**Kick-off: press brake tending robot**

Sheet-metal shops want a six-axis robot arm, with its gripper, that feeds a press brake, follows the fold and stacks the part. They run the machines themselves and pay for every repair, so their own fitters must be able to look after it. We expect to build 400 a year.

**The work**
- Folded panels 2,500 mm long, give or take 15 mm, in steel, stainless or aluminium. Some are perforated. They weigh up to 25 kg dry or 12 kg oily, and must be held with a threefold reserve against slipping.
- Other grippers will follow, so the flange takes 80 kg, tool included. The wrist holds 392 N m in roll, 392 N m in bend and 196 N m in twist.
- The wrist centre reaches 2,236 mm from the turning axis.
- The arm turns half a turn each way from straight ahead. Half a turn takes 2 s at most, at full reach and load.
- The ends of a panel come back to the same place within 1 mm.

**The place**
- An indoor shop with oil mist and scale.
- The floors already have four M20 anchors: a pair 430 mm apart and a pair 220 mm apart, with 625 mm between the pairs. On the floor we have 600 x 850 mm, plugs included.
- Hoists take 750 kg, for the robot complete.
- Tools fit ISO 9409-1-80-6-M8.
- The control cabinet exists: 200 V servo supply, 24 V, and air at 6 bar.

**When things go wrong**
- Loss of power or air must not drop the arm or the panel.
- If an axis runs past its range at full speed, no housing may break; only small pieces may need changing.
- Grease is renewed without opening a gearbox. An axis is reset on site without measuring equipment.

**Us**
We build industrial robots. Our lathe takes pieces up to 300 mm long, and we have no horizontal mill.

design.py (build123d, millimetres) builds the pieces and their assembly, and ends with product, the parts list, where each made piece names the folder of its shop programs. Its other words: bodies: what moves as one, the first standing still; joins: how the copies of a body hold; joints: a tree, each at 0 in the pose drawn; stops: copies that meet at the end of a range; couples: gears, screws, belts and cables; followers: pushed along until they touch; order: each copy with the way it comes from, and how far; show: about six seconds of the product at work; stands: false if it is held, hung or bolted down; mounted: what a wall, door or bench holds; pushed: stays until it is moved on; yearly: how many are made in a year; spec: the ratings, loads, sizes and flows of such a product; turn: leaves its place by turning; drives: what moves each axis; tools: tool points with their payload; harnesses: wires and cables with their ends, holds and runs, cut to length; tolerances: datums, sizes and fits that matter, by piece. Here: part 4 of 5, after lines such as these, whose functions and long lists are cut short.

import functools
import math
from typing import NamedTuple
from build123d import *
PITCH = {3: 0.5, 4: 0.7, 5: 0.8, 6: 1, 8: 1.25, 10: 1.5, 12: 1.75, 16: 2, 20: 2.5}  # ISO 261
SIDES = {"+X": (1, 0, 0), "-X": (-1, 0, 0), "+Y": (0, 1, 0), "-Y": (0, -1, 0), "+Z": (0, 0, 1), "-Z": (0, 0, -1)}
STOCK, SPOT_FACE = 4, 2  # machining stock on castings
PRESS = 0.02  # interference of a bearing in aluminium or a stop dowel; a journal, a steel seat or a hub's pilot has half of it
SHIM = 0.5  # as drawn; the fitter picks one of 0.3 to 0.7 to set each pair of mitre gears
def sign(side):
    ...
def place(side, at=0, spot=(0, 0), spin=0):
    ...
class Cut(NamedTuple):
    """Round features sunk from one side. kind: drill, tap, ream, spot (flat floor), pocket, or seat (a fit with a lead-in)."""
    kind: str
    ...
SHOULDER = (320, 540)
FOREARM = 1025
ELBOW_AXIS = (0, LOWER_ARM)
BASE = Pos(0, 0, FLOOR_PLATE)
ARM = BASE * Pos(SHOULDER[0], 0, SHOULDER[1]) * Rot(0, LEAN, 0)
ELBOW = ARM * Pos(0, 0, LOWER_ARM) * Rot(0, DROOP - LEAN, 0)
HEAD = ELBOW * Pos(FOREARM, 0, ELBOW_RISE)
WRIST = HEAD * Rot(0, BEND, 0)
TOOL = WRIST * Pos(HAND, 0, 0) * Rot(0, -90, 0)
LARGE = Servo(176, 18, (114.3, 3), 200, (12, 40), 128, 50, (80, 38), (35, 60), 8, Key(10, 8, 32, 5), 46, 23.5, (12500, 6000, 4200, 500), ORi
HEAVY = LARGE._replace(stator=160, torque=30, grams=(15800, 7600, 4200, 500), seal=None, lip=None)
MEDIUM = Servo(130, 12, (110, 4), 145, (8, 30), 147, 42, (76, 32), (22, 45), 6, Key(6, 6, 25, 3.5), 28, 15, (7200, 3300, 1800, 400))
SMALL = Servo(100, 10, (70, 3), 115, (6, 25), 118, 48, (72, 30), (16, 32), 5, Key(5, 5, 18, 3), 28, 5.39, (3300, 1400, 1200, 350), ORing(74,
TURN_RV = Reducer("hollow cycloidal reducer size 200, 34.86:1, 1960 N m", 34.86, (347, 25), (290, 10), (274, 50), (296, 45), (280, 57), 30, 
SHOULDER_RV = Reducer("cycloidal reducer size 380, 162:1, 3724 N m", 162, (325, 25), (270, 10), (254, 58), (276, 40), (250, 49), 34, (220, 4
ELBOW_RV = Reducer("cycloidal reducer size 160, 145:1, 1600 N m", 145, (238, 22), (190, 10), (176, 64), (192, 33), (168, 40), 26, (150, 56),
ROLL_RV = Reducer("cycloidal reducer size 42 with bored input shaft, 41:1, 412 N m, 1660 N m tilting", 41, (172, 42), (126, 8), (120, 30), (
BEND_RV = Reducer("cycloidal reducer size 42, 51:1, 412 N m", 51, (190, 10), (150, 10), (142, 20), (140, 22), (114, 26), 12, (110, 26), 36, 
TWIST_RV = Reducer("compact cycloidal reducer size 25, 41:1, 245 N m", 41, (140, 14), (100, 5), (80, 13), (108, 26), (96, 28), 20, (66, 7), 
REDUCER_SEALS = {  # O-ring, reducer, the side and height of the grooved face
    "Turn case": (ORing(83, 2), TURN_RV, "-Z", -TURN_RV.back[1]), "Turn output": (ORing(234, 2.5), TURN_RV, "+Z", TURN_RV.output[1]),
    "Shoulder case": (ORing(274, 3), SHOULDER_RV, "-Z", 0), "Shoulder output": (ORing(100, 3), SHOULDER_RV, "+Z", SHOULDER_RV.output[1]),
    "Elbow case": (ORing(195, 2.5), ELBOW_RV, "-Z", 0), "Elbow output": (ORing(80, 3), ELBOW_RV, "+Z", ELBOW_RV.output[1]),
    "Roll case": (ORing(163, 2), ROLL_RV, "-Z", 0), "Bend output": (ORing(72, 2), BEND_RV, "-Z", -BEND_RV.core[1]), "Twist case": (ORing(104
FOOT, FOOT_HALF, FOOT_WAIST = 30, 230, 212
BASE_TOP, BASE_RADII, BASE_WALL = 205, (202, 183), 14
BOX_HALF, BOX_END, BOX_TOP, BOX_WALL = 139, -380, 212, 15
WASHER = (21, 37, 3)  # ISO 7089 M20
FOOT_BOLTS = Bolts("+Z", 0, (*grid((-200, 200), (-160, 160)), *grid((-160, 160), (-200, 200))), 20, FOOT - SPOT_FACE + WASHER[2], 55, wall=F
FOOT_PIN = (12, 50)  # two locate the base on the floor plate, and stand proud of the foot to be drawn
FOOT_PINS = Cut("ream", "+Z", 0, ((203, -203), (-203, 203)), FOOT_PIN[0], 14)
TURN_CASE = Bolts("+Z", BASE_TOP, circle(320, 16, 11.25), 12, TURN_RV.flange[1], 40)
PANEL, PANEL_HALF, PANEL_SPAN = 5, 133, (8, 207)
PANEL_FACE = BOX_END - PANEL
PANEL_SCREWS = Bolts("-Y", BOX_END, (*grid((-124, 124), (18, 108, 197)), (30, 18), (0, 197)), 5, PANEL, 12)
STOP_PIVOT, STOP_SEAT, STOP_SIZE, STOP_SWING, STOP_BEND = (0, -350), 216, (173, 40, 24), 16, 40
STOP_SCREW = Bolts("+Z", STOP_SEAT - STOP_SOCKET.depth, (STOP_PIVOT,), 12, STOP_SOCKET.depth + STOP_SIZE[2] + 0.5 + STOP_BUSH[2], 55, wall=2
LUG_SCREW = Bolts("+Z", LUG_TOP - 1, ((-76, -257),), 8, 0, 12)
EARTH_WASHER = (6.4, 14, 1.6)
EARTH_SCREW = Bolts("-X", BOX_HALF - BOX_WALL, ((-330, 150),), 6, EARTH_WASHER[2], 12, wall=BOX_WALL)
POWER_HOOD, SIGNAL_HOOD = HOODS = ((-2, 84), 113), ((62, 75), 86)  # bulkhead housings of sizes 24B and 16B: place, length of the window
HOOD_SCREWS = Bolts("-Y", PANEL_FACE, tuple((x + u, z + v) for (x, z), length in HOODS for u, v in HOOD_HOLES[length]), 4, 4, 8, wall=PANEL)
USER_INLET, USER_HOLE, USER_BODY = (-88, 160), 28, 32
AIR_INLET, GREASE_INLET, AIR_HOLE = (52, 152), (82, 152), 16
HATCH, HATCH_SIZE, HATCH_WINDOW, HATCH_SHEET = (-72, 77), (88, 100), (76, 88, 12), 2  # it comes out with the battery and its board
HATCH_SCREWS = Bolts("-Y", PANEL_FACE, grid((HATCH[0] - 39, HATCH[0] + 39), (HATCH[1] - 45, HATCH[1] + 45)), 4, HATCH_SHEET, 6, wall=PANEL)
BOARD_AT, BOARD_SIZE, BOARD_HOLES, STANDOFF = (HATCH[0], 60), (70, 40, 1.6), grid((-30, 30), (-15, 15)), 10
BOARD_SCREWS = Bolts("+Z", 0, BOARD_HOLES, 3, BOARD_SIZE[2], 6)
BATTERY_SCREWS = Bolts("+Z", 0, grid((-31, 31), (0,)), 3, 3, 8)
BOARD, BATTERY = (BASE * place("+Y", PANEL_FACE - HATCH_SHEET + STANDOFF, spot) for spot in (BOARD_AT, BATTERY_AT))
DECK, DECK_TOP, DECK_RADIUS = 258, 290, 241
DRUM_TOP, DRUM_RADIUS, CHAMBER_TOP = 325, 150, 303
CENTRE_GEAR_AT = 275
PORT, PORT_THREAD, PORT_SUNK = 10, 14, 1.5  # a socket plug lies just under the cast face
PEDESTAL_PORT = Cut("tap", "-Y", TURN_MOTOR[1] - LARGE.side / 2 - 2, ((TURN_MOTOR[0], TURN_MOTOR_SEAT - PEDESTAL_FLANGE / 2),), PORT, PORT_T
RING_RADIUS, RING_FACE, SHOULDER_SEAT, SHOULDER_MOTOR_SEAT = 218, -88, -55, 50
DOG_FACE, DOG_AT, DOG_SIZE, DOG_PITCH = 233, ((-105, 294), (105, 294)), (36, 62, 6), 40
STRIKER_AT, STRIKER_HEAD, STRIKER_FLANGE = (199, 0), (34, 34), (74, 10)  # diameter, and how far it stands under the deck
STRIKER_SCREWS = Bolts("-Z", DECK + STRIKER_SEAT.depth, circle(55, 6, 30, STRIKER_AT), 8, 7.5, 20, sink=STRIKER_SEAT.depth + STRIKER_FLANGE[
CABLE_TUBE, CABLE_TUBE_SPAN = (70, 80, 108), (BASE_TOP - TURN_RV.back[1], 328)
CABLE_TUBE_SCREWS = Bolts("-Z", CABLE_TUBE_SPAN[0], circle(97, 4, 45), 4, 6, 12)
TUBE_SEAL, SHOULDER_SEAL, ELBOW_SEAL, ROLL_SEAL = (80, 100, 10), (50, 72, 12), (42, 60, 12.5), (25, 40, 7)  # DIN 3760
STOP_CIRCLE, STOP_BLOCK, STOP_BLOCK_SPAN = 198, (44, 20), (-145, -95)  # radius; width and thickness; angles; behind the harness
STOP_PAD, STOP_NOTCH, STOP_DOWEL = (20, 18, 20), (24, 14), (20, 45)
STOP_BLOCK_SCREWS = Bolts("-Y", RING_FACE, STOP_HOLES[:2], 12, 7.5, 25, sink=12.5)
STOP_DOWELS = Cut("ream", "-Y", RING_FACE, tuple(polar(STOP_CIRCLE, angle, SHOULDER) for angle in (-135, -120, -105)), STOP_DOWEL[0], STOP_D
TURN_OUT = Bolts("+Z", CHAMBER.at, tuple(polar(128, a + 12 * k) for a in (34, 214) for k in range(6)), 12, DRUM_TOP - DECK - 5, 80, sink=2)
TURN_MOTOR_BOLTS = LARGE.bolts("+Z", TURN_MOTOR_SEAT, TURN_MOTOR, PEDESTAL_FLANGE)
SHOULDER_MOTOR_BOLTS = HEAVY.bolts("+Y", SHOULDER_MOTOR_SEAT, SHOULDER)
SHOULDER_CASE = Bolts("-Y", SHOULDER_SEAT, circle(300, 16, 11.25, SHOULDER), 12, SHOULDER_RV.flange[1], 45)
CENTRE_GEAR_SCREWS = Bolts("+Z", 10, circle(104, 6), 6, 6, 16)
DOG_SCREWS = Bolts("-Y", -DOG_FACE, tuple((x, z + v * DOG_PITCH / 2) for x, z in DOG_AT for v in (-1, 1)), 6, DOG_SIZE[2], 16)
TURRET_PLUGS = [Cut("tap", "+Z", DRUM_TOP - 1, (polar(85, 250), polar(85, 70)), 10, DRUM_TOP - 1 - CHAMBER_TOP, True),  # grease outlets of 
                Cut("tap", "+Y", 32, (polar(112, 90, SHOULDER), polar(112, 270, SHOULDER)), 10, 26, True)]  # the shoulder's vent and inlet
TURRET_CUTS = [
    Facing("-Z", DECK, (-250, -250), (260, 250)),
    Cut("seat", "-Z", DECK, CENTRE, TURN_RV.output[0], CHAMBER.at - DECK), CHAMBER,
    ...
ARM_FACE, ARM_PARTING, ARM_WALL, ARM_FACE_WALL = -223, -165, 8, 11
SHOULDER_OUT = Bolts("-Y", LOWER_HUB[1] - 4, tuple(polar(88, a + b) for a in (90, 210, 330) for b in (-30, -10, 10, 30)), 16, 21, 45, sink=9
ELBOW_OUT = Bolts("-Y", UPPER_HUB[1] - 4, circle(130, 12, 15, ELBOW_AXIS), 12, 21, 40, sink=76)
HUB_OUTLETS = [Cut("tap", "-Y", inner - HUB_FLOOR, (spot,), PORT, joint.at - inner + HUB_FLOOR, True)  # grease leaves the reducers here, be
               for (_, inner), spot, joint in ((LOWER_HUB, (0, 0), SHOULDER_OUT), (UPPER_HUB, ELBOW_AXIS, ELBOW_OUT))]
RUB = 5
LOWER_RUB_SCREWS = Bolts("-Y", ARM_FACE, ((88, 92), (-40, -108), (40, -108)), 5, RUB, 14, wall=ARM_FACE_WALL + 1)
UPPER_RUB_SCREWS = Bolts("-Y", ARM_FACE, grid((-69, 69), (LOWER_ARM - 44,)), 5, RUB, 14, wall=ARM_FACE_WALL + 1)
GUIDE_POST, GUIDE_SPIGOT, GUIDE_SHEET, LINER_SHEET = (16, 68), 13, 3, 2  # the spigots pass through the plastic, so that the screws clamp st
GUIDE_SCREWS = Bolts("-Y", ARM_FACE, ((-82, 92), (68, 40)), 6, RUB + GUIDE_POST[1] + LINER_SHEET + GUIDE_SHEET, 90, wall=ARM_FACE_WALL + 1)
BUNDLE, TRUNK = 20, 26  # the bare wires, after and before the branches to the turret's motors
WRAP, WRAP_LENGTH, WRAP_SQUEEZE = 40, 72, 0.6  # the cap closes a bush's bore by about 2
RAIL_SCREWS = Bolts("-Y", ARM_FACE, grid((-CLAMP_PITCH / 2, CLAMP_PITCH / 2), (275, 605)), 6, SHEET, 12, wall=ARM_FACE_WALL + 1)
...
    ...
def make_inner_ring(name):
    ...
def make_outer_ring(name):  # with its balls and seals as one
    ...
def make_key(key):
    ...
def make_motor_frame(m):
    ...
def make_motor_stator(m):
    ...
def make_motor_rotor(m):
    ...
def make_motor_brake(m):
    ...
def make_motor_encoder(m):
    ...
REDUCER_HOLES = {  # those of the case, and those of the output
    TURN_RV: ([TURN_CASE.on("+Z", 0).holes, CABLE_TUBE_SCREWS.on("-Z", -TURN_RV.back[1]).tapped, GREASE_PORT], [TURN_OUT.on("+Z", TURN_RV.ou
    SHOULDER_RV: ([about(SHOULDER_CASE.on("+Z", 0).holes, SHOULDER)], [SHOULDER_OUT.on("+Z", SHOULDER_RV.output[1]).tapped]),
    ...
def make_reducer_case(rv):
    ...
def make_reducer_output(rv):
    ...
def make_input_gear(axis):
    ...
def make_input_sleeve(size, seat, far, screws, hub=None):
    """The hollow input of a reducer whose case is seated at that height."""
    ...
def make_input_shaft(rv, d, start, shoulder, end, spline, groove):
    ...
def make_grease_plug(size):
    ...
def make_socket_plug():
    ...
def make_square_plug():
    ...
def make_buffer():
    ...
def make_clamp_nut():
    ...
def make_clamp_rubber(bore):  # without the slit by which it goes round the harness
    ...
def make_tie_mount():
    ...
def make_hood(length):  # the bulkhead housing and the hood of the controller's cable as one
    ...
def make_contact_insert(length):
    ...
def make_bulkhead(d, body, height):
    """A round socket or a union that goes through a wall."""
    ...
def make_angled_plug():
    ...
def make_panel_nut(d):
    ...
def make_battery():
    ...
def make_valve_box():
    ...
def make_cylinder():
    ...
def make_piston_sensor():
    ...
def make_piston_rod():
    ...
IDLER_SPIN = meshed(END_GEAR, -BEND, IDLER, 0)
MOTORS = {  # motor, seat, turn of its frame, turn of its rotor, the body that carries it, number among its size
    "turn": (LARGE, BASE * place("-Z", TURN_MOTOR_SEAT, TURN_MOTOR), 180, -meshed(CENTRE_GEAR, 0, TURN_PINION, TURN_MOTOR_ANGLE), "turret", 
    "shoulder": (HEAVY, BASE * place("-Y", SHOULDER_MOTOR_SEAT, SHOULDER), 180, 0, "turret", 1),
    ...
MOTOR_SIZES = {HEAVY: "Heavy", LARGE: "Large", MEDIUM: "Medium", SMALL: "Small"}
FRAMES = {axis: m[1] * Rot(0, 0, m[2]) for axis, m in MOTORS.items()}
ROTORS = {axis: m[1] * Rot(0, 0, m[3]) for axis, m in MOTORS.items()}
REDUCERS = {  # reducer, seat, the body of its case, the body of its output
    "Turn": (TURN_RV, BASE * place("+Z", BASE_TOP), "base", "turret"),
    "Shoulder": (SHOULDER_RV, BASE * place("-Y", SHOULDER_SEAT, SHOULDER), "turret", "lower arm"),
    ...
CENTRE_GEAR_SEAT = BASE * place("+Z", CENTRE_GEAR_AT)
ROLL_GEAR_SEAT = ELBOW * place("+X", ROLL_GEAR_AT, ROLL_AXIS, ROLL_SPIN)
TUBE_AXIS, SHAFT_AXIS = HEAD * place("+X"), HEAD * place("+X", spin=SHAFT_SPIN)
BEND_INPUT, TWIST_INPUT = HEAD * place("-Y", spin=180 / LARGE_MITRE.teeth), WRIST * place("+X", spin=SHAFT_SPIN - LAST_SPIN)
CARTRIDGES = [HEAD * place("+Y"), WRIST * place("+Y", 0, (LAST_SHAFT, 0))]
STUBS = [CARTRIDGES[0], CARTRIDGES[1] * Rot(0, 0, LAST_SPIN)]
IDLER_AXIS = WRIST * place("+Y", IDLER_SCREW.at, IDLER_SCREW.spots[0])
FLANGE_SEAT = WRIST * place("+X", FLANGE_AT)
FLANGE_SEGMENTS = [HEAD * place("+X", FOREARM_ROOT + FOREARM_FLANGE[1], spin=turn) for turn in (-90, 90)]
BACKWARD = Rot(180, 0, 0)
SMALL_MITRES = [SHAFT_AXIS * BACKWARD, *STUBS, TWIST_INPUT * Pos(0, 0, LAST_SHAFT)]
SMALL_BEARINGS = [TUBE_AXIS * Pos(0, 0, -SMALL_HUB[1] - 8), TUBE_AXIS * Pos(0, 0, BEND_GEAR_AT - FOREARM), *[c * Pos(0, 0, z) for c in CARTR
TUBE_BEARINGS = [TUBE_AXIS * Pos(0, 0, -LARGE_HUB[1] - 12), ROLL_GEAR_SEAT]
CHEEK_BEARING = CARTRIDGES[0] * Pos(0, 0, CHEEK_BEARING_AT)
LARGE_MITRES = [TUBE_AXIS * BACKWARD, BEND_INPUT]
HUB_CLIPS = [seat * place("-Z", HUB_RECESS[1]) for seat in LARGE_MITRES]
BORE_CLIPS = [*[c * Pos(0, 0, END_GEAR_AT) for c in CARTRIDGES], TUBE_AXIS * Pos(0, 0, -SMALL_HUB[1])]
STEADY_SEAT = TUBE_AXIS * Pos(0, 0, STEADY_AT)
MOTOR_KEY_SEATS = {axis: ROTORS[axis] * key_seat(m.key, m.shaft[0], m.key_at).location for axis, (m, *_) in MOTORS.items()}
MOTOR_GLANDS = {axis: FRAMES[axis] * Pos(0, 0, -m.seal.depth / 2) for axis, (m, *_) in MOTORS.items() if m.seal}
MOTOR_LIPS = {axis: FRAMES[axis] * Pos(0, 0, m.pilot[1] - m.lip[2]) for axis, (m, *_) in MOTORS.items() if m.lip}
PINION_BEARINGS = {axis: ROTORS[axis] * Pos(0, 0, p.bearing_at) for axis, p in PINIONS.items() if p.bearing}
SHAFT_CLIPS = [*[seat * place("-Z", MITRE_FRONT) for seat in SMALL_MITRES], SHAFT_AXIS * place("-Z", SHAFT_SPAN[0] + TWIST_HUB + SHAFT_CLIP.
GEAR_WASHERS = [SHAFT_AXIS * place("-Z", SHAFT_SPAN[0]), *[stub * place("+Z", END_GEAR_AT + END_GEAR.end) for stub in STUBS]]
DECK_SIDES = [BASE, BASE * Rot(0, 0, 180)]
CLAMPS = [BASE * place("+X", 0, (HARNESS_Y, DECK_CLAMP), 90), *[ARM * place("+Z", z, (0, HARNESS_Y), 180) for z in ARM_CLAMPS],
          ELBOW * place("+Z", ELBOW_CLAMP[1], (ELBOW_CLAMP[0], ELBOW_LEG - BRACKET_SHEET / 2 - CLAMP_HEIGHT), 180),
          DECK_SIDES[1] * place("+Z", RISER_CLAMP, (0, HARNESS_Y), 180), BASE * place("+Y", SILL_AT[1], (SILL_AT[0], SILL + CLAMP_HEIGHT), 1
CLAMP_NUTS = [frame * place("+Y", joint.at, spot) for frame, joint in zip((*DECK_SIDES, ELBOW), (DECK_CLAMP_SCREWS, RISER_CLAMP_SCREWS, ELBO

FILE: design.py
PORT_SEATS = [frame * place(port.side, port.at, port.spots[0]) * Pos(0, 0, -PORT_SUNK) for frame, port in zip(
    (BASE, HEAD, WRIST, WRIST, ARM, ARM, REDUCERS["Roll"][1], REDUCERS["Twist"][1]), (PEDESTAL_PORT, HEAD_PORT, *TWIST_PORTS, *HUB_OUTLETS, ROLL_OUTLET, TWIST_OUTLET))]
PLUG_SEATS = [(frame * place(cut.side, cut.at, spot), body) for frame, cuts, body in ((BASE, TURRET_PLUGS, "turret"), (ELBOW, CASING_PLUGS, "casing"))
              for cut in cuts for spot in cut.spots]
TIE_MOUNTS = [frame * place(cut.side, cut.at, spot, turn) for frame, cut, turn in (
    (ELBOW, PLATE_MOUNTS, 0), (ELBOW, CASING_MOUNTS, -25), (TOOL, BEAM_MOUNTS, 90), *[(p, CROSS_MOUNTS, 90) for p in PUSHERS], (TOOL, ADAPTER_MOUNTS, 0), (WRIST, COVER_MOUNTS, 0)) for spot in cut.spots]
RING = BASE * place("-Y", RING_FACE, SHOULDER)
STOP_PADS = [RING * Rot(0, 0, angle) * place(side, -sign(side) * STOP_NOTCH[1], (STOP_CIRCLE, STOP_BLOCK[1] / 2)) for angle, side in zip(STOP_BLOCK_SPAN, ("-Y", "+Y"))]
EARTH = BASE * place(EARTH_SCREW.side, EARTH_SCREW.at, EARTH_SCREW.spots[0])
USER_SOCKETS = [(BASE * place("-Y", PANEL_FACE, USER_INLET), PANEL), (ELBOW * place("+X", TAB[1] - 1, USER_OUTLET), TAB[1] - TAB[0])]
USER_PLUGS = [seat * Rot(0, 0, turn) for (seat, _), turn in zip(USER_SOCKETS, (-145, -35))]
GREASE_UNION, POWER_SEAT, SIGNAL_SEAT = (BASE * place("-Y", PANEL_FACE, spot) for spot in (GREASE_INLET, POWER_HOOD[0], SIGNAL_HOOD[0]))
AIR_UNIONS = [(BASE * place("-Y", PANEL_FACE, AIR_INLET), PANEL), (ELBOW * place("+X", TAB[1] - 1, AIR_OUTLET), TAB[1] - TAB[0] - 0.9)]
SCREWS = {  # piece: body, frames, joints; all are class 12.9, and go in with medium thread locker unless they have a lock nut
    "Foot bolt": ("base", [BASE], FOOT_BOLTS), "Turn case screw": ("base", [BASE], TURN_CASE), "Stop screw": ("base", [BASE], STOP_SCREW),
    "Panel screw": ("base", [BASE], PANEL_SCREWS), "Hood screw": ("base", [BASE], HOOD_SCREWS), "Hatch screw": ("base", [BASE], HATCH_SCREWS),
    "Battery screw": ("base", [BATTERY], BATTERY_SCREWS), "Board screw": ("base", [BOARD], BOARD_SCREWS),
    "Earth screw": ("base", [BASE], EARTH_SCREW), "Cable tube screw": ("base", [BASE], CABLE_TUBE_SCREWS), "Stop block screw": ("turret", [BASE], STOP_BLOCK_SCREWS),
    "Centre gear screw": ("turn input", [CENTRE_GEAR_SEAT], CENTRE_GEAR_SCREWS), "Turret screw": ("turret", [BASE], TURN_OUT),
    "Large motor screw": ("turret", [BASE], TURN_MOTOR_BOLTS, SHOULDER_MOTOR_BOLTS), "Shoulder case screw": ("turret", [BASE], SHOULDER_CASE),
    "Dog screw": ("turret", [BASE], DOG_SCREWS), "Deck bracket screw": ("turret", DECK_SIDES, DECK_BRACKET_SCREWS), "Deck clamp screw": ("turret", [BASE], DECK_CLAMP_SCREWS),
    "Riser clamp screw": ("turret", DECK_SIDES[1:], RISER_CLAMP_SCREWS), "Sill clamp screw": ("base", [BASE], SILL_CLAMP_SCREWS), "Lug screw": ("base", [BASE], LUG_SCREW),
    "Turn striker screw": ("turret", [BASE], STRIKER_SCREWS), "Retainer screw": ("forearm", [HEAD], RETAINER_SCREWS),
    "Striker screw": ("casing", [ELBOW], ELBOW_STRIKER_SCREW), "Roll pointer screw": ("casing", [ELBOW], ROLL_POINTER_SCREWS), "Boss screw": ("forearm", [HEAD], *BOSS_SCREWS),
    "Twist pointer screw": ("wrist", [WRIST], TWIST_POINTER_SCREWS), "Twist gear screw": ("twist shaft", [SHAFT_AXIS], SHAFT_SCREW),
    "Cross gear screw": ("cross shaft", STUBS[:1], STUB_SCREW), "Last gear screw": ("last shaft", STUBS[1:], STUB_SCREW),
    "Shoulder hub screw": ("lower arm", [ARM], SHOULDER_OUT), "Elbow hub screw": ("lower arm", [ARM], ELBOW_OUT),
    "Rub plate screw": ("lower arm", [ARM], LOWER_RUB_SCREWS, UPPER_RUB_SCREWS), "Guide screw": ("lower arm", [ARM], GUIDE_SCREWS),
    "Rail screw": ("lower arm", [ARM], RAIL_SCREWS), "Arm clamp screw": ("lower arm", [ARM], ARM_CLAMP_SCREWS),
    "Elbow case screw": ("casing", [ELBOW], ELBOW_CASE), "Elbow motor screw": ("casing", [ELBOW], ELBOW_MOTOR_BOLTS), "Roll case screw": ("casing", [ELBOW], ROLL_CASE),
    "Motor plate screw": ("casing", [ELBOW], MOTOR_PLATE_SCREWS), "Wrist motor screw": ("casing", [ELBOW], WRIST_MOTOR_BOLTS),
    "Elbow bracket screw": ("casing", [ELBOW], ELBOW_BRACKET_SCREWS), "Elbow clamp screw": ("casing", [ELBOW], ELBOW_CLAMP_SCREWS),
    "Roll gear screw": ("roll input", [ROLL_GEAR_SEAT], ROLL_GEAR_SCREWS), "Forearm screw": ("forearm", [HEAD], ROLL_OUT),
    "Bend output screw": ("forearm", [HEAD], BEND_OUT), "Cross cartridge screw": ("forearm", [HEAD], CARTRIDGE_SCREWS),
    "Bend case screw": ("wrist", [WRIST], BEND_CASE), "Twist case screw": ("wrist", [WRIST], TWIST_CASE), "Last cartridge screw": ("wrist", [WRIST], LAST_CARTRIDGE_SCREWS),

    "Idler screw": ("wrist", [WRIST], IDLER_SCREW), "Side cover screw": ("wrist", [WRIST], SIDE_COVER_SCREWS),
    "Flange screw": ("hand", [FLANGE_SEAT], TWIST_OUT), "Tool screw": ("hand", [TOOL], TOOL_SCREWS), "Valve screw": ("hand", [TOOL], VALVE_SCREWS),
    "Cheek screw": ("hand", [TOOL], *CHEEK_SCREWS), "Beam screw": ("hand", [TOOL], *BEAM_SCREWS),
    "Yoke screw": ("hand", PUSHERS, YOKE_SCREWS, YOKE_SCREWS.on("-Y", -CROSS_ARM / 2)), "Cylinder screw": ("hand", PUSHERS, CYLINDER_SCREWS),
    **{f"{name.capitalize()} screw": (name, [pusher * Pos(0, 0, PAD_AT)], PAD_SCREWS) for name, pusher in zip(("near pad", "far pad"), PUSHERS)},
    **{f"{axis.title()} end screw": (f"{axis} rotor", [ROTORS[axis]], p.bolt) for axis, p in (PINIONS | INPUT_GEARS).items()}}


def screws(name):
    _, frames, *joints = SCREWS[name]
    return [frame * seat * make_screw(joint.size, joint.length) for frame in frames for joint in joints for seat in joint.seats]


def dowels(frame, holes, size):
    """A pin on the floor of each hole."""
    return [frame * place(holes.side, holes.at, spot) * Pos(0, 0, -holes.depth) * make_ring(0, *size) for spot in holes.spots]


def gland(name):
    seal, _, side, at = REDUCER_SEALS[name]
    return REDUCERS[name.split()[0]][1] * place(side, at) * Pos(0, 0, -seal.depth / 2)


def o_ring(name):
    return gland(name) * make_o_ring(REDUCER_SEALS[name][0])


def on_motors(size, seats, piece):
    return [seats[axis] * piece for axis, m in MOTORS.items() if m[0] is size]


def at_each(seats, piece):
    return [seat * piece for seat in seats]


if __name__ == "__main__":
    assembly = Compound(children=[
        BASE * make_floor_plate(),  # Floor plate-1
        BASE * make_base(),  # Base-1
        BASE * make_turret(),  # Turret-1
        ARM * make_lower_arm(),  # Lower arm-1
        ELBOW * make_elbow_casing(),  # Elbow casing-1
        ELBOW * make_motor_plate(),  # Motor plate-1
        HEAD * make_forearm(),  # Forearm-1
        WRIST * make_wrist_body(),  # Wrist body-1
        WRIST * make_side_cover(),  # Side cover-1
        WRIST * place("-Y", NEAR_CHEEK[0] - BEND_RV.flange[1]) * make_bend_cover(),  # Bend cover-1
        FLANGE_SEAT * make_tool_flange(),  # Tool flange-1
        *at_each([BASE * place("+Z", FOOT - SPOT_FACE, s) for s in FOOT_BOLTS.spots], make_ring(*WASHER)),  # Foot washer
        *dowels(BASE, FOOT_PINS, FOOT_PIN),  # Foot pin
        BASE * place("+Z", STOP_SEAT, STOP_PIVOT) * make_swing_stop(),  # Swing stop-1
        BASE * place("+Z", STOP_SCREW.at, STOP_PIVOT) * make_stop_bush(),  # Stop bush-1
        BASE * place("+Z", DECK, STRIKER_AT) * make_striker(),  # Striker-1
        ELBOW * place("+Y", ELBOW_BRACKET_SCREWS.at, ELBOW_STOP) * make_elbow_striker(),  # Elbow striker-1
        ELBOW * BUFFER_STUD.seats[0] * make_buffer(),  # Elbow buffer-1
        ELBOW * place("+Z", ROLL_POINTER_SCREWS.at) * make_roll_pointer(),  # Roll pointer-1
        WRIST * make_twist_pointer(),  # Twist pointer-1
        *dowels(ELBOW, ROLL_POINTER_DOWELS, ROLL_POINTER_DOWEL),  # Roll pointer dowel
        *dowels(WRIST, TWIST_POINTER_DOWELS, TWIST_POINTER_DOWEL),  # Twist pointer dowel
        HEAD * place("+X", FOREARM_ROOT - ROLL_DOWEL_SUNK, ROLL_DOWEL_HOLE.spots[0]) * make_ring(0, *ROLL_DOWEL),  # Forearm dowel-1
        *at_each(FLANGE_SEGMENTS, make_flange_segment()),  # Flange segment
        *at_each([BASE * place("-Y", -DOG_FACE, s) for s in DOG_AT], make_dog()),  # Dog
        RING * make_stop_block(),  # Stop block-1
        *at_each(STOP_PADS, make_stop_pad()),  # Stop pad
        *dowels(BASE, STOP_DOWELS, (STOP_DOWEL[0] + PRESS, STOP_DOWEL[1])),  # Stop dowel
        *at_each(PORT_SEATS, make_socket_plug()),  # Socket plug
        WRIST * place("-Y", NEAR_CHEEK[0] - BEND_OUTLET.at) * make_square_plug(),  # Square plug-1
        *at_each([seat for seat, _ in PLUG_SEATS], make_grease_plug(10)),  # Grease plug
        *at_each([WRIST * place("+Y", WRIST_PLUG.at, s) for s in WRIST_PLUG.spots], make_grease_plug(WRIST_PLUG.d)),  # Wrist plug
        EARTH * make_ring(*EARTH_WASHER),  # Earth washer-1
        BASE * place("-Y", BOX_END) * make_connector_plate(),  # Connector plate-1
        BASE * place("-Y", PANEL_FACE, HATCH) * make_hatch(),  # Hatch-1
        POWER_SEAT * make_hood(POWER_HOOD[1]),  # Power housing-1
        POWER_SEAT * make_contact_insert(POWER_HOOD[1]),  # Power insert-1
        SIGNAL_SEAT * make_hood(SIGNAL_HOOD[1]),  # Connector housing-1
        SIGNAL_SEAT * make_contact_insert(SIGNAL_HOOD[1]),  # Contact insert-1
        *at_each([seat for seat, _ in USER_SOCKETS], make_bulkhead(USER_HOLE, USER_BODY, 14)),  # User socket
        *at_each(USER_PLUGS, make_angled_plug()),  # User plug
        *at_each([seat * Pos(0, 0, -wall - 5) for seat, wall in USER_SOCKETS], make_panel_nut(USER_HOLE)),  # Socket nut
        *at_each([seat for seat, _ in AIR_UNIONS], make_bulkhead(AIR_HOLE, 17, 20)),  # Air union
        *at_each([seat * Pos(0, 0, -wall - 5) for seat, wall in (*AIR_UNIONS, (GREASE_UNION, PANEL))], make_panel_nut(AIR_HOLE)),  # Union nut
        GREASE_UNION * make_bulkhead(AIR_HOLE, 13, 14),  # Grease union-1
        *at_each([BASE * place("+Y", PANEL_FACE - HATCH_SHEET, s) for s in STANDOFF_SPOTS], make_ring(3, 4.2, STANDOFF)),  # Standoff
        BOARD * make_battery_board(),  # Battery board-1
        BATTERY * make_battery(),  # Battery-1
        *on_motors(HEAVY, FRAMES, make_motor_frame(HEAVY)),  # Heavy motor frame
        *on_motors(HEAVY, FRAMES, make_motor_stator(HEAVY)),  # Heavy motor stator
        *on_motors(HEAVY, FRAMES, make_motor_brake(HEAVY)),  # Heavy motor brake
        *on_motors(HEAVY, FRAMES, make_motor_encoder(HEAVY)),  # Heavy motor encoder
        *on_motors(HEAVY, ROTORS, make_motor_rotor(HEAVY)),  # Heavy motor rotor
        *on_motors(HEAVY, MOTOR_KEY_SEATS, make_key(HEAVY.key)),  # Heavy motor key
        *on_motors(LARGE, FRAMES, make_motor_frame(LARGE)),  # Large motor frame
        *on_motors(LARGE, FRAMES, make_motor_stator(LARGE)),  # Large motor stator
        *on_motors(LARGE, FRAMES, make_motor_brake(LARGE)),  # Large motor brake
        *on_motors(LARGE, FRAMES, make_motor_encoder(LARGE)),  # Large motor encoder
        *on_motors(LARGE, ROTORS, make_motor_rotor(LARGE)),  # Large motor rotor
        *on_motors(LARGE, MOTOR_KEY_SEATS, make_key(LARGE.key)),  # Large motor key
        *on_motors(MEDIUM, FRAMES, make_motor_frame(MEDIUM)),  # Medium motor frame
        *on_motors(MEDIUM, FRAMES, make_motor_stator(MEDIUM)),  # Medium motor stator
        *on_motors(MEDIUM, FRAMES, make_motor_brake(MEDIUM)),  # Medium motor brake
        *on_motors(MEDIUM, FRAMES, make_motor_encoder(MEDIUM)),  # Medium motor encoder
        *on_motors(MEDIUM, ROTORS, make_motor_rotor(MEDIUM)),  # Medium motor rotor
        *on_motors(MEDIUM, MOTOR_KEY_SEATS, make_key(MEDIUM.key)),  # Medium motor key
        *on_motors(SMALL, FRAMES, make_motor_frame(SMALL)),  # Small motor frame
        *on_motors(SMALL, FRAMES, make_motor_stator(SMALL)),  # Small motor stator
        *on_motors(SMALL, FRAMES, make_motor_brake(SMALL)),  # Small motor brake
        *on_motors(SMALL, FRAMES, make_motor_encoder(SMALL)),  # Small motor encoder
        *on_motors(SMALL, ROTORS, make_motor_rotor(SMALL)),  # Small motor rotor
        *on_motors(SMALL, MOTOR_KEY_SEATS, make_key(SMALL.key)),  # Small motor key
        REDUCERS["Turn"][1] * make_reducer_case(TURN_RV),  # Turn reducer case-1
        REDUCERS["Shoulder"][1] * make_reducer_case(SHOULDER_RV),  # Shoulder reducer case-1
        REDUCERS["Elbow"][1] * make_reducer_case(ELBOW_RV),  # Elbow reducer case-1
        REDUCERS["Roll"][1] * make_reducer_case(ROLL_RV),  # Roll reducer case-1
        REDUCERS["Bend"][1] * make_reducer_case(BEND_RV),  # Bend reducer case-1
        REDUCERS["Twist"][1] * make_reducer_case(TWIST_RV),  # Twist reducer case-1
        REDUCERS["Turn"][1] * make_reducer_output(TURN_RV),  # Turn reducer output-1
        ARM * place("-Y", SHOULDER_SEAT) * make_reducer_output(SHOULDER_RV),  # Shoulder reducer output-1
        ARM * place("-Y", ELBOW_SEAT, ELBOW_AXIS) * make_reducer_output(ELBOW_RV),  # Elbow reducer output-1
        REDUCERS["Roll"][1] * make_reducer_output(ROLL_RV),  # Roll reducer output-1
        HEAD * place("-Y", NEAR_CHEEK[0]) * make_reducer_output(BEND_RV),  # Bend reducer output-1
        REDUCERS["Twist"][1] * make_reducer_output(TWIST_RV),  # Twist reducer output-1
        CENTRE_GEAR_SEAT * make_input_sleeve(TURN_SLEEVE, BASE_TOP - CENTRE_GEAR_AT, -TURN_RV.core[1], CENTRE_GEAR_SCREWS),  # Turn reducer input-1
        ROTORS["shoulder"] * make_input_gear("shoulder"),  # Shoulder reducer input-1
        ROTORS["elbow"] * make_input_gear("elbow"),  # Elbow reducer input-1
        ROLL_GEAR_SEAT * make_input_sleeve(ROLL_SLEEVE, GEARBOX_FRONT - ROLL_GEAR_AT, ROLL_RV.flange[1], ROLL_GEAR_SCREWS, ROLL_HUB),  # Roll reducer input-1
        BEND_INPUT * make_input_shaft(BEND_RV, TUBE[0], -TUBE_SPAN[1], LARGE_HUB[1], BEND_RV.output[1] - END_WALL - NEAR_CHEEK[0], TUBE_SPLINE, HUB_CLIP.beside(HUB_RECESS[1], -1)),  # Bend reducer input-1
        TWIST_INPUT * make_input_shaft(TWIST_RV, SHAFT, LAST_SHAFT + STUB_SPAN[0], LAST_SHAFT + SMALL_HUB[1], FLANGE_AT - END_WALL, MITRE_SPLINE, SHAFT_CLIP.beside(LAST_SHAFT + MITRE_FRONT, -1)),  # Twist reducer input-1
        BASE * place("+Z", CABLE_TUBE_SPAN[0]) * make_cable_tube(),  # Cable tube-1
        BASE * place("+Z", CABLE_TUBE_SPAN[1]) * make_tube_liner(),  # Tube liner-1
        BASE * place("+Z", CHAMBER_TOP + 1) * make_ring(*TUBE_SEAL),  # Tube seal-1
        BASE * place("-Y", SHOULDER_MOTOR_SEAT - 9, SHOULDER) * make_ring(*SHOULDER_SEAL),  # Shoulder seal-1
        ELBOW * place("-Y", ELBOW_MOTOR_SEAT - 9) * make_ring(*ELBOW_SEAL),  # Elbow seal-1
        HEAD * place("-X", FOREARM_ROOT + ROLL_PILOT[1]) * make_ring(*ROLL_SEAL),  # Roll seal-1
        *on_motors(LARGE, MOTOR_LIPS, make_ring(*LARGE.lip)),  # Large motor seal
        *on_motors(SMALL, MOTOR_LIPS, make_ring(*SMALL.lip)),  # Small motor seal
        *at_each([ELBOW * place("-X", GEARBOX_WALL, s) for s in ROLL_CASE.spots], make_ring(*ROLL_WASHER)),  # Roll case washer
        o_ring("Turn case"),  # Turn case O-ring-1
        o_ring("Turn output"),  # Turn output O-ring-1
        o_ring("Shoulder case"),  # Shoulder case O-ring-1
        o_ring("Shoulder output"),  # Shoulder output O-ring-1
        o_ring("Elbow case"),  # Elbow case O-ring-1
        o_ring("Elbow output"),  # Elbow output O-ring-1
        o_ring("Roll case"),  # Roll case O-ring-1
        o_ring("Bend output"),  # Bend output O-ring-1
        o_ring("Twist case"),  # Twist case O-ring-1
        *on_motors(LARGE, MOTOR_GLANDS, make_o_ring(LARGE.seal)),  # Large motor O-ring
        *on_motors(SMALL, MOTOR_GLANDS, make_o_ring(SMALL.seal)),  # Small motor O-ring
        HEAD * place("-X", HEAD_NOSE) * make_ring(0, HEAD_BORE, 7),  # End cap-1
        CENTRE_GEAR_SEAT * make_centre_gear(),  # Centre gear-1
        ROTORS["turn"] * make_turn_pinion(),  # Turn pinion-1
        ROTORS["roll"] * make_roll_pinion(),  # Roll pinion-1
        ROTORS["bend"] * make_bend_pinion(),  # Bend pinion-1
        ROTORS["twist"] * make_twist_pinion(),  # Twist pinion-1
        ROLL_GEAR_SEAT * make_roll_gear(),  # Roll gear-1
        TUBE_AXIS * Pos(0, 0, BEND_GEAR_AT - FOREARM) * make_bend_gear(),  # Bend gear-1
        SHAFT_AXIS * Pos(0, 0, TWIST_GEAR_AT - FOREARM) * make_twist_gear(),  # Twist gear-1
        TUBE_AXIS * make_drive_tube(),  # Drive tube-1
        SHAFT_AXIS * make_drive_shaft(),  # Drive shaft-1
        *at_each(LARGE_MITRES, make_large_mitre_gear()),  # Large mitre gear
        *at_each(SMALL_MITRES, make_small_mitre_gear()),  # Small mitre gear
        *at_each(STUBS, make_stub_shaft()),  # Stub shaft
        *at_each(CARTRIDGES, make_bearing_cartridge()),  # Bearing cartridge
        *at_each(CARTRIDGES, make_bearing_spacer()),  # Bearing spacer
        *at_each(CARTRIDGES, make_cartridge_shim()),  # Cartridge shim
        TUBE_BEARINGS[0] * Pos(0, 0, -SHIM) * make_ring(*TUBE_SHIM),  # Tube shim-1
        *at_each(GEAR_WASHERS, make_ring(*GEAR_WASHER)),  # Gear washer
        *at_each([stub * Pos(0, 0, END_GEAR_AT) for stub in STUBS], make_end_gear()),  # End gear
        IDLER_AXIS * Pos(0, 0, 6) * Rot(0, 0, IDLER_SPIN) * make_idler(),  # Idler-1
        IDLER_AXIS * make_idler_stud(),  # Idler stud-1
        IDLER_AXIS * Pos(0, 0, IDLER_STUD) * make_ring(*IDLER_WASHER),  # Idler washer-1
        STEADY_SEAT * make_steady_bush(),  # Steady bush-1
        *at_each([STEADY_SEAT * Pos(0, 0, z) for z in STEADY_RINGS], make_o_ring(STEADY_SEAL._replace(bore=STEADY_SEAL.bore + 0.3))),  # Steady O-ring
        TUBE_AXIS * make_bearing_retainer(),  # Bearing retainer-1
        TUBE_BEARINGS[0] * BACKWARD * make_clip(TUBE_CLIP),  # Tube clip-1
        *at_each(HUB_CLIPS, make_clip(HUB_CLIP)),  # Hub clip
        *at_each([SHAFT_AXIS * place("+Z" if way > 0 else "-Z", z) for z, way in SNAP_FACES], make_clip(SNAP_RING)),  # Snap ring
        *at_each(SHAFT_CLIPS, make_clip(SHAFT_CLIP)),  # Shaft clip
        *at_each(BORE_CLIPS, make_clip(BORE_CLIP)),  # Bore clip
        *at_each(SMALL_BEARINGS, make_inner_ring("6001")),  # Small bearing inner
        *at_each(SMALL_BEARINGS, make_outer_ring("6001")),  # Small bearing outer
        *at_each(TUBE_BEARINGS, make_inner_ring("6005")),  # Tube bearing inner
        *at_each(TUBE_BEARINGS, make_outer_ring("6005")),  # Tube bearing outer
        CHEEK_BEARING * make_inner_ring("6909"),  # Cheek bearing inner-1
        CHEEK_BEARING * make_outer_ring("6909"),  # Cheek bearing outer-1
        PINION_BEARINGS["turn"] * make_inner_ring("6910"),  # Turn pinion bearing inner-1
        PINION_BEARINGS["turn"] * make_outer_ring("6910"),  # Turn pinion bearing outer-1
        PINION_BEARINGS["roll"] * make_inner_ring("6903"),  # Roll pinion bearing inner-1
        PINION_BEARINGS["roll"] * make_outer_ring("6903"),  # Roll pinion bearing outer-1
        *at_each([ELBOW * place("+X", GEARBOX_REAR - 10, s) for s in MOTOR_PLATE_DOWELS], make_ring(0, 8, 20)),  # Dowel

        TOOL * Pos(0, FLANGE_PIN, -10) * make_ring(0, 8, 35),  # Flange dowel-1
        ARM * place("-Y", ARM_FACE) * make_lower_rub_plate(),  # Lower rub plate-1
        ARM * place("-Y", ARM_FACE, ELBOW_AXIS) * make_upper_rub_plate(),  # Upper rub plate-1
        *at_each([ARM * place("-Y", ARM_FACE - RUB, s) for s in GUIDE_SCREWS.spots], make_guide_post()),  # Guide post
        ARM * place("-Y", ARM_FACE - RUB - GUIDE_POST[1]) * make_guide_liner(),  # Guide liner-1
        ARM * place("-Y", ARM_FACE - RUB - GUIDE_POST[1] - LINER_SHEET) * make_guide(),  # Guide-1
        ARM * make_harness_rail(),  # Harness rail-1
        DECK_SIDES[0] * make_deck_bracket(),  # Deck bracket-1
        DECK_SIDES[1] * make_riser_bracket(),  # Riser bracket-1
        ELBOW * make_elbow_bracket(),  # Elbow bracket-1
        *at_each(TIE_MOUNTS, make_tie_mount()),  # Tie mount
        *at_each(CLAMPS, make_clamp_saddle()),  # Clamp saddle
        *at_each(CLAMPS, make_clamp_cap()),  # Clamp cap
        *at_each(CLAMPS[:4], make_clamp_rubber(BUNDLE)),  # Clamp rubber
        *at_each(CLAMPS[4:], make_clamp_rubber(TRUNK)),  # Trunk rubber
        *at_each(CLAMP_NUTS, make_clamp_nut()),  # Clamp nut
        TOOL * make_adapter_plate(),  # Adapter plate-1
        TOOL * make_beam(),  # Beam-1
        *at_each([TOOL * place("+X", x) for x in (-BEAM[0] / 2 - CHEEK_SHEET, BEAM[0] / 2)], make_cheek_plate()),  # Cheek plate
        TOOL * place("+Z", ADAPTER_FACES[1], VALVE_AT) * make_valve_box(),  # Valve box-1
        *at_each(PUSHERS, make_cross_arm()),  # Cross arm
        *at_each(PUSHERS, make_cylinder_yoke()),  # Cylinder yoke
        *at_each(PUSHERS, make_guide_bush()),  # Guide bush
        *at_each([p * place("-Z", -CROSS_ARM / 2) for p in PUSHERS], make_clip(BUSH_CLIP)),  # Bush clip
        *at_each(PUSHERS, make_cylinder()),  # Cylinder
        *at_each(PUSHERS, make_piston_rod()),  # Piston rod
        *at_each(PUSHERS, make_piston_sensor()),  # Piston sensor
        *at_each([p * place("+Z", PAD_AT + 1, PAD_PIN_HOLE.spots[0]) for p in PUSHERS], make_ring(0, *PAD_PIN)),  # Pad pin
        *at_each([p * place("+Z", -CROSS_ARM / 2, PAD_PIN_HOLE.spots[0]) for p in PUSHERS], make_ring(*PIN_BUSH)),  # Pin bush
        *at_each([p * Pos(0, 0, PAD_AT) for p in PUSHERS], make_pad()),  # Pad
        *at_each([p * Pos(0, 0, PAD_AT) for p in PUSHERS], make_pad_backing()),  # Pad backing
        *at_each([p * Pos(0, 0, PAD_AT - PAD_BACKING - PAD_RUBBER) for p in PUSHERS], make_pad_rubber()),  # Pad rubber
        *screws("Foot bolt"),  # Foot bolt
        *screws("Turn case screw"),  # Turn case screw
        *screws("Stop screw"),  # Stop screw
        *screws("Panel screw"),  # Panel screw
        *screws("Hood screw"),  # Hood screw
        *screws("Hatch screw"),  # Hatch screw
        *screws("Battery screw"),  # Battery screw
        *screws("Board screw"),  # Board screw
        *screws("Earth screw"),  # Earth screw
        *screws("Cable tube screw"),  # Cable tube screw
        *screws("Stop block screw"),  # Stop block screw
        *screws("Centre gear screw"),  # Centre gear screw
        *screws("Turret screw"),  # Turret screw
        *screws("Large motor screw"),  # Large motor screw
        *screws("Shoulder case screw"),  # Shoulder case screw
        *screws("Dog screw"),  # Dog screw
        *screws("Deck bracket screw"),  # Deck bracket screw
        *screws("Deck clamp screw"),  # Deck clamp screw
        *screws("Riser clamp screw"),  # Riser clamp screw
        *screws("Sill clamp screw"),  # Sill clamp screw
        *screws("Lug screw"),  # Lug screw
        *screws("Striker screw"),  # Striker screw
        *screws("Turn striker screw"),  # Turn striker screw
        *screws("Retainer screw"),  # Retainer screw
        *screws("Roll pointer screw"),  # Roll pointer screw
        *screws("Boss screw"),  # Boss screw
        *screws("Twist pointer screw"),  # Twist pointer screw
        *screws("Twist gear screw"),  # Twist gear screw
        *screws("Cross gear screw"),  # Cross gear screw
        *screws("Last gear screw"),  # Last gear screw
        *screws("Shoulder hub screw"),  # Shoulder hub screw
        *screws("Elbow hub screw"),  # Elbow hub screw
        *screws("Rub plate screw"),  # Rub plate screw
        *screws("Guide screw"),  # Guide screw
        *screws("Rail screw"),  # Rail screw
        *screws("Arm clamp screw"),  # Arm clamp screw
        *screws("Elbow case screw"),  # Elbow case screw
        *screws("Elbow motor screw"),  # Elbow motor screw
        *screws("Roll case screw"),  # Roll case screw
        *screws("Motor plate screw"),  # Motor plate screw
        *screws("Wrist motor screw"),  # Wrist motor screw
        *screws("Elbow bracket screw"),  # Elbow bracket screw
        *screws("Elbow clamp screw"),  # Elbow clamp screw
        *screws("Roll gear screw"),  # Roll gear screw
        *screws("Forearm screw"),  # Forearm screw
        *screws("Bend output screw"),  # Bend output screw
        *screws("Cross cartridge screw"),  # Cross cartridge screw
        *screws("Bend case screw"),  # Bend case screw
        *screws("Twist case screw"),  # Twist case screw
        *screws("Last cartridge screw"),  # Last cartridge screw
        *screws("Idler screw"),  # Idler screw
        *screws("Side cover screw"),  # Side cover screw
        *screws("Flange screw"),  # Flange screw
        *screws("Tool screw"),  # Tool screw
        *screws("Valve screw"),  # Valve screw
        *screws("Cheek screw"),  # Cheek screw
        *screws("Beam screw"),  # Beam screw
        *screws("Yoke screw"),  # Yoke screw
        *screws("Cylinder screw"),  # Cylinder screw
        *screws("Near pad screw"),  # Near pad screw
        *screws("Far pad screw"),  # Far pad screw
        *screws("Turn end screw"),  # Turn end screw
        *screws("Shoulder end screw"),  # Shoulder end screw
        *screws("Elbow end screw"),  # Elbow end screw
        *screws("Roll end screw"),  # Roll end screw
        *screws("Bend end screw"),  # Bend end screw
        *screws("Twist end screw"),  # Twist end screw
    ])


# ---------------------------------------------------------------- product
BLUE, BLACK = "#0d4fa6 paint", "black paint"
IRON, CAST_ALLOY, ALLOY, PROFILE = "ductile iron", "aluminium A356", "aluminium 6061-T6", "aluminium 6063-T6"
STEEL, C45, GEAR_STEEL, ACETAL = "mild steel S235", "steel C45", "case-hardening steel 16MnCr5", "acetal (POM)"
STRONG_STEEL, TOUGH_STEEL, STAINLESS, RUBBER = "structural steel S355", "alloy steel 42CrMo4", "stainless steel 304", "rubber NBR"
POWER_CONNECTOR = "modular heavy-duty connector size 24B, 24 x 40 A, 690 V, with hood"
SIGNAL_CONNECTOR = "modular heavy-duty connector size 16B, 12 x 40 A and 36 signal contacts, 690 V, with screen clamps and hood"
AIR_CYLINDER = "air cylinder ISO 15552 50 x 50 with long rod, short thread and position sensor 24 V, 0 to 10 V out"


def made(name, material, finish, *cuts, threads=()):
    tapped = [thread for cut in cuts if isinstance(cut, Cut) and cut.kind == "tap" for thread in cut.threads]
    return {name: {"folder": name.lower().replace(" ", "_"), "material": material, "finish": finish, **({"threads": [*tapped, *threads]} if tapped or threads else {})}}


def bought(name, what, finish, grams, *cuts, material="steel", threads=()):
    tapped = [thread for cut in cuts if cut.kind == "tap" for thread in cut.threads]
    return {name: {"bought": what, "material": material, "finish": finish, "grams": grams, **({"threads": [*tapped, *threads]} if tapped or threads else {})}}


def thread(d, start, end, male=True, pitch=None):
    return [{"male": male, "d": d, "pitch": pitch or PITCH[d], "from": [0, 0, start], "to": [0, 0, end]}]


def copies(name, *numbers):
    """One number: the first so many; two: from the one to the other."""
    first, last = numbers if len(numbers) == 2 else (1, numbers[0])
    return [f"{name}-{k}" for k in range(first, last + 1)]


def spot_in(frame, *xyz):
    return [round(v, 3) for v in (frame * Pos(*xyz)).position]


def way_in(frame, way="+Z"):
    return [round(v, 6) for v in ((frame * Pos(*SIDES.get(way, way))).position - frame.position).normalized()]


def motor_part(axis, part):
    return f"{MOTOR_SIZES[MOTORS[axis][0]]} motor {part}-{MOTORS[axis][5]}"


def bearing(name, number):
    return [f"{name} bearing inner-{number}", f"{name} bearing outer-{number}"]


def put(names, frame=None, side="+Z", travel=60):
    step = {"put": [names] if isinstance(names, str) else names}
    return step | {"from": way_in(frame, side), "travel": travel} if frame else step


def clip_on(number):
    return put(f"Shaft clip-{number}", SHAFT_CLIPS[number - 1], travel=20)


def group(name, *steps):
    return {"group": name, "steps": list(steps)}


def fasten(name, *which):
    """The steps that drive a piece's screws, one for each frame and joint."""
    _, frames, *joints = SCREWS[name]
    steps, first = [], 1
    for frame, joint in ((f, j) for f in frames for j in joints):
        steps.append(put(copies(name, first, first + len(joint.spots) - 1), frame, joint.side, joint.length + joint.sink + 10))
        first += len(joint.spots)
    return [steps[k] for k in which] if which else steps


def through_box(names, lift):
    """Into the base by the opening of the connector plate."""
    return {"put": names, "path": [lift, [0, -250, 0]]}


def draw_on(gear, number, screw, frame, side, travel=60):
    """A gear that its own end screw pulls onto the shaft, so that no bearing takes the force."""
    return [put(gear, frame, side, travel), put(f"Gear washer-{number}", frame, side), *fasten(screw)]


def fit_motor(axis, gear):
    parts = [motor_part(axis, part) for part in ("frame", "stator", "rotor", "brake", "encoder")]
    seals = [put(motor_part(axis, part), FRAMES[axis], travel=80) for part in ("seal", "O-ring") if axis in MOTOR_GLANDS]
    bench = []
    if axis in PINION_BEARINGS:
        side = "-Z" if PINIONS[axis].bearing_at < PINIONS[axis].gear.start else "+Z"
        bench, gear = [group(f"{axis} pinion", put(gear), put(bearing(f"{axis.title()} pinion", 1), ROTORS[axis], side, 140))], f"@{axis} pinion"
    return [*bench, group(f"{axis} motor", put(parts), *seals, put(motor_part(axis, "key"), MOTOR_KEY_SEATS[axis]), put(gear, ROTORS[axis], travel=80), *fasten(f"{axis.title()} end screw")),
            put(f"@{axis} motor", ROTORS[axis], "-Z", 260)]


def build_cartridge(k):
    axis, (first, second) = CARTRIDGES[k - 1], (2 * k + 1, 2 * k + 2)
    return [group(f"stub {k}", put(f"Stub shaft-{k}"), put(bearing("Small", first), axis, "-Z"), put(f"Bearing spacer-{k}", axis), put(bearing("Small", second), axis)),
            group(f"cartridge {k}", put(f"Bearing cartridge-{k}"), put(f"@stub {k}", axis), put(f"Bore clip-{k}", axis),
                  put(f"Small mitre gear-{k + 1}", axis, "-Z"), clip_on(k + 1), put(f"Cartridge shim-{k}", axis, "-Z"))]


def prepare_reducer(name, parts=(), *steps):
    """A reducer on the bench, its O-rings stuck in their grooves with grease."""
    seals = [put(f"{seal} O-ring-1", gland(seal), travel=80) for seal in REDUCER_SEALS if seal.startswith(name)]
    return group(f"{name.lower()} reducer", put([f"{name} reducer {part}-1" for part in ("case", "output", *parts)]), *seals, *steps)


def hinge(name, on, moves, frame, side="+Z", **more):
    return {"name": name, "type": "hinge", "on": on, "moves": moves, "at": spot_in(frame, 0, 0, 0), "axis": way_in(frame, side), **more}


def couple(follows, drive, ratio, follower, driver, **more):
    return {"follows": follows, "drive": drive, "ratio": ratio, "between": [follower, driver], **more}


def drive(axis, ratio, speed, **more):
    rated = round(MOTORS[axis][0].torque * ratio * 0.78)  # 78% through the gearing
    return {"joint": axis, "by": [motor_part(axis, "stator"), motor_part(axis, "rotor")], "rated": rated, "peak": round(2.5 * rated), "speed": speed, "brake": True} | more


PIECES = {
    **made("Floor plate", STEEL, "#1f6f9c paint"), **made("Base", IRON, BLUE), **made("Turret", IRON, BLUE, *TURRET_CUTS, *TURRET_JIG_CUTS), **made("Lower arm", IRON, BLUE),
    **made("Elbow casing", CAST_ALLOY, BLUE), **made("Forearm", CAST_ALLOY, BLUE), **made("Wrist body", CAST_ALLOY, BLUE),
    **made("Motor plate", ALLOY, BLUE), **made("Side cover", ALLOY, BLUE), **made("Bend cover", ALLOY, BLUE), **made("Tool flange", C45, "blackened steel"),
    **made("Swing stop", STRONG_STEEL, "zinc steel"), **made("Stop bush", C45, "zinc steel"), **made("Striker", TOUGH_STEEL, BLUE), **made("Dog", STEEL, "#4a3520 paint"),
    **made("Stop block", STEEL, BLUE), **made("Stop pad", RUBBER, "black rubber"), **made("Elbow striker", TOUGH_STEEL, BLUE),
    **made("Roll pointer", STEEL, BLUE), **made("Twist pointer", ALLOY, BLUE), **made("Tube liner", ACETAL, "black plastic"), **made("Cartridge shim", STAINLESS, "steel"),
    **made("Connector plate", STEEL, "#77726c paint"), **made("Hatch", STEEL, BLACK), **made("Battery board", "FR4", "green plastic"), **made("Cable tube", C45, "blackened steel"),
    **{k: v for name in ("Centre gear", "Turn pinion", "Roll pinion", "Bend pinion", "Twist pinion", "Roll gear", "Bend gear", "Twist gear", "End gear", "Idler")
       for k, v in made(name, GEAR_STEEL, "steel").items()},
    **{k: v for name, gear, grams in (("Large mitre gear", LARGE_MITRE, 175), ("Small mitre gear", SMALL_MITRE, 60)) for k, v in bought(
        name, f"mitre gear module {gear.module}, {gear.teeth} teeth, case-hardened and lapped as a pair, bore and spline finished to order", "steel", grams, material=GEAR_STEEL).items()},
    **made("Drive tube", TOUGH_STEEL, "steel"), **made("Drive shaft", TOUGH_STEEL, "steel"), **made("Stub shaft", TOUGH_STEEL, "steel"),
    **made("Steady bush", "sintered bronze", "bronze"), **made("Bearing retainer", C45, "steel"), **made("Flange segment", TOUGH_STEEL, BLUE),
    **made("Bearing cartridge", C45, "steel"), **made("Bearing spacer", C45, "steel"), **made("Idler stud", C45, "steel"),
    **made("Lower rub plate", ACETAL, "#d8d8d4 plastic"), **made("Upper rub plate", ACETAL, "#d8d8d4 plastic"), **made("Guide liner", ACETAL, "#d8d8d4 plastic"),
    **made("Guide post", C45, "zinc steel"), **made("Guide", STEEL, BLACK), **made("Harness rail", STEEL, BLACK), **made("Deck bracket", STRONG_STEEL, BLACK), **made("Elbow bracket", STRONG_STEEL, BLACK),
    **made("Riser bracket", STRONG_STEEL, BLACK), **made("Clamp saddle", PROFILE, "aluminium"), **made("Clamp cap", PROFILE, "aluminium"),
    **made("Adapter plate", ALLOY, "aluminium"), **made("Beam", PROFILE, "aluminium"), **made("Cheek plate", ALLOY, "aluminium"), **made("Cross arm", PROFILE, "aluminium"),
    **made("Cylinder yoke", PROFILE, "aluminium"), **made("Guide bush", ACETAL, "black plastic"), **made("Pad", ALLOY, "aluminium", threads=thread(ROD_THREAD, PAD_HUB[1], 0, False, ROD_PITCH)),
    **made("Pad backing", STEEL, "zinc steel"), **made("Pad rubber", RUBBER, "#b98a3c rubber"),
    **{f"{name} O-ring": {"bought": "ORING {}x{}".format(*seal)} for name, seal in (*[(name, s[0]) for name, s in REDUCER_SEALS.items()], ("Large motor", LARGE.seal), ("Small motor", SMALL.seal),
                                                                                   ("Steady", STEADY_SEAL))},
    **bought("Shaft clip", SHAFT_CLIP.name, "blackened steel", 0.5, material="spring steel"), **bought("Bore clip", BORE_CLIP.name, "blackened steel", 1.3, material="spring steel"),
    **bought("Bush clip", BUSH_CLIP.name, "blackened steel", 3.3, material="spring steel"),
    **{k: v for name, clip, grams in (("Tube clip", TUBE_CLIP, 1.3), ("Hub clip", HUB_CLIP, 1.1), ("Snap ring", SNAP_RING, 0.4))
       for k, v in bought(name, clip.name, "blackened steel", grams, material="spring steel").items()},
    **bought("Idler washer", "washer 6.4 x 16 x 1.6", "steel", 2), **bought("Earth washer", "serrated contact washer 6.4 x 14 x 1.6", "zinc steel", 1),
    **bought("Gear washer", "hardened washer 4.3 x 16 x 1.5", "steel", 2), **bought("Tube shim", "shim ring DIN 988 37 x 47 x 0.5", "steel", 2.6),
    **bought("Roll case washer", "conical spring washer DIN 6796 M8", "blackened steel", 3, material="spring steel"),
    "Clamp nut": {"bought": "ISO7040 M6"}, "Flange dowel": {"bought": "ISO2338 8x35"},
    **{name: {"bought": "ISO2338 {}x{}".format(*size)} for name, size in (("Foot pin", FOOT_PIN), ("Pad pin", PAD_PIN), ("Roll pointer dowel", ROLL_POINTER_DOWEL), ("Twist pointer dowel", TWIST_POINTER_DOWEL))},
    **{k: v for name, size, grams in (("Stop dowel", STOP_DOWEL, 110), ("Forearm dowel", ROLL_DOWEL, 12))
       for k, v in bought(name, "hardened dowel pin ISO 8734 A {} m6 x {}".format(*size), "steel", grams, material="bearing steel 100Cr6").items()},
    **bought("Pin bush", "oil-filled sintered bronze bush 12 x 16 x 8", "bronze", 5, material="sintered bronze"),
    "Foot washer": {"bought": "ISO7089 M20"}, "Standoff": {"bought": f"STANDOFF M3x{STANDOFF}"}, "Dowel": {"bought": "ISO2338 8x20"},
    **{f"{name} bearing {ring}": {"bought": f"BEARING {size}"} for name, size in (("Tube", "6005"), ("Roll pinion", "6903")) for ring in ("inner", "outer")},
    **{k: v for ring, grams in (("inner", 7), ("outer", 15)) for k, v in bought(f"Small bearing {ring}", "sealed ball bearing 6001 C3, 12 x 28 x 8", "steel", grams).items()},
    **bought("Cheek bearing inner", "sealed ball bearing 6909, 45 x 68 x 12", "steel", 45), **bought("Cheek bearing outer", "sealed ball bearing 6909, 45 x 68 x 12", "steel", 85),
    **bought("Turn pinion bearing inner", "sealed ball bearing 6910, 50 x 72 x 12", "steel", 48), **bought("Turn pinion bearing outer", "sealed ball bearing 6910, 50 x 72 x 12", "steel", 87),
    **bought("Tube seal", "shaft seal DIN 3760 80 x 100 x 10 NBR", "black rubber", 45, material="rubber NBR"),
    **bought("Shoulder seal", "shaft seal DIN 3760 50 x 72 x 12 FKM", "black rubber", 40, material="rubber FKM"),
    **bought("Elbow seal", "shaft seal DIN 3760 42 x 60 x 12.5 FKM", "black rubber", 30, material="rubber FKM"),
    **{k: v for name, size, grams in (("Roll seal", ROLL_SEAL, 9), ("Large motor seal", LARGE.lip, 14), ("Small motor seal", SMALL.lip, 5))
       for k, v in bought(name, "shaft seal DIN 3760 {} x {} x {} FKM".format(*size), "black rubber", grams, material="rubber FKM").items()},
    **bought("End cap", "sealing end cap 66 x 7 NBR", "black rubber", 30, material="rubber NBR"),
    **{k: v for name, bore, grams in (("Clamp rubber", BUNDLE, 95), ("Trunk rubber", TRUNK, 78))
       for k, v in bought(name, f"slit cable bush {bore} x {WRAP + 1} x {WRAP_LENGTH}", "black rubber", grams, material=RUBBER).items()},
    **bought("Elbow buffer", "polyurethane stop buffer 40 x 20, 90 Shore A, with M8 stud", "black rubber", 50, material="polyurethane rubber", threads=thread(BUFFER_STUD.size, 0, -BUFFER_STUD.length)),
    **bought("Tie mount", "cable tie saddle with M6 stud", "white plastic", 4, material="PA6", threads=thread(TIE_STUD[0], 0, -TIE_STUD[1])),
    **bought("Grease plug", "hexagon screw plug M10 with sealing collar", "zinc steel", 13, threads=thread(10, 0, -10)),
    **bought("Wrist plug", "hexagon screw plug M6 with sealing collar", "zinc steel", 4, threads=thread(6, 0, -6)),
    **bought("Socket plug", "hexagon socket pipe plug M10 with sealant", BLUE, 5, threads=thread(PORT, 0, -PORT)),
    **bought("Square plug", "square-head screw plug M10 with sealant", "zinc steel", 14, threads=thread(PORT, 0, 1 - END_WALL)),
    **bought("Power housing", POWER_CONNECTOR, "#a9a9a4 paint", 470, material="aluminium"), **bought("Power insert", POWER_CONNECTOR, "grey plastic", 190, material="PC"),
    **bought("Connector housing", SIGNAL_CONNECTOR, "#a9a9a4 paint", 380, material="aluminium"), **bought("Contact insert", SIGNAL_CONNECTOR, "grey plastic", 130, material="PC"),
    **bought("User socket", "round panel socket, 24 poles, M28 x 1", BLACK, 60, material="aluminium", threads=thread(USER_HOLE, 0, -26, pitch=1) + thread(USER_BODY, 4, 12, pitch=1)),
    **bought("User plug", "angled round plug, 24 poles, with coupling ring", BLACK, 40, material="aluminium", threads=thread(USER_BODY, 5, 14, False, 1)),
    **bought("Socket nut", "panel nut M28 x 1", "zinc steel", 14, threads=thread(USER_HOLE, 5, 0, False, 1)),
    **bought("Air union", "push-in bulkhead union for 6 mm hose, M16 x 1", "brass", 45, material="brass", threads=thread(AIR_HOLE, 0, -26, pitch=1)),
    **bought("Grease union", "bulkhead grease nipple for 6 mm hose, M16 x 1", "brass", 40, material="brass", threads=thread(AIR_HOLE, 0, -26, pitch=1)),
    **bought("Union nut", "panel nut M16 x 1", "brass", 9, material="brass", threads=thread(AIR_HOLE, 5, 0, False, 1)),
    **bought("Battery", "primary battery pack 3.6 V 4 Ah with fuse, in a screw-on case", "black plastic", 55, material="ABS"),
    **bought("Valve box", "boxed bistable 5/2 solenoid valve 24 V 1 W with check valve, regulator, silencers, pressure switch and two sensor sockets", "#d9d2bc plastic", 380, material="ABS"),
    **bought("Cylinder", AIR_CYLINDER, "aluminium", 950, CYLINDER_SCREWS.tapped, material="aluminium"),
    **bought("Piston rod", AIR_CYLINDER, "chrome", 780, threads=thread(ROD_THREAD, PAD_AT + PAD_HUB[1], PAD_AT + 1, pitch=ROD_PITCH)),
    **bought("Piston sensor", AIR_CYLINDER, "black plastic", 6, material="PA6"),
    **{name: {"bought": f"ISO4762 M{joint.size}x{joint.length}"} for name, (_, _, joint, *_) in SCREWS.items()}}
for painted in ("Forearm screw", "Bend case screw", "Bend output screw", "Twist case screw", "Turn case screw", "Turret screw", "Side cover screw", "Striker screw", "Roll pointer screw", "Twist pointer screw",
                "Roll pointer dowel", "Twist pointer dowel", "Stop dowel"):
    PIECES[painted]["finish"] = BLUE
for bright in ("Foot bolt", *[f"{name} screw" for name in ("Panel", "Stop", "Lug", "Dog", "Yoke", "Near pad", "Far pad", "Cheek", "Beam", "Guide", "Rub plate", "Deck clamp", "Riser clamp", "Sill clamp", "Arm clamp", "Elbow clamp", "Elbow bracket")]):
    PIECES[bright]["finish"] = "zinc steel"  # zinc flake
for servo, size in MOTOR_SIZES.items():
    housing, rotor, brake, encoder = servo.grams
    PIECES |= {**bought(f"{size} motor frame", servo.name, BLACK, 0.4 * housing), **bought(f"{size} motor stator", servo.name, "copper", 0.6 * housing),
               **bought(f"{size} motor rotor", servo.name, "steel", rotor, servo.end_hole), **bought(f"{size} motor brake", servo.name, BLACK, brake),
               **bought(f"{size} motor encoder", servo.name, BLACK, encoder),
               **bought(f"{size} motor key", "parallel key DIN 6885 {} x {} x {}".format(*servo.key), "steel", round(math.prod(servo.key[:3]) * 0.0075))}
for (name, (rv, *_)), grams, holes in zip(REDUCERS.items(), (4000, 900, 1100, 900, 370, 110), ([CENTRE_GEAR_SCREWS.tapped], [], [], [ROLL_GEAR_SCREWS.tapped], [], [])):
    PIECES |= {**bought(f"{name} reducer case", rv.name, BLUE, rv.grams[0], *REDUCER_HOLES[rv][0]), **bought(f"{name} reducer output", rv.name, BLUE, rv.grams[1], *REDUCER_HOLES[rv][1]),
               **bought(f"{name} reducer input", rv.name, "steel", grams, *holes)}

CLAMP_RUBBERS = [*copies("Clamp rubber", 4), *copies("Trunk rubber", 2)]
CLAMP_PARTS = [(f"Clamp saddle-{k}", rubber, f"Clamp cap-{k}") for k, rubber in enumerate(CLAMP_RUBBERS, 1)]
BODIES = {
    "base": ["Floor plate-1", "Base-1"],
    "swing stop": ["Swing stop-1"],
    "turret": ["Turret-1", "Striker-1", *copies("Dog", 2), "Stop block-1", *copies("Stop pad", 2), *copies("Stop dowel", 3), *copies("Clamp nut", 4), "Tube seal-1", "Shoulder seal-1",
               "Turn pinion bearing outer-1", "Socket plug-1", "Deck bracket-1", "Riser bracket-1", *CLAMP_PARTS[0], *CLAMP_PARTS[4]],
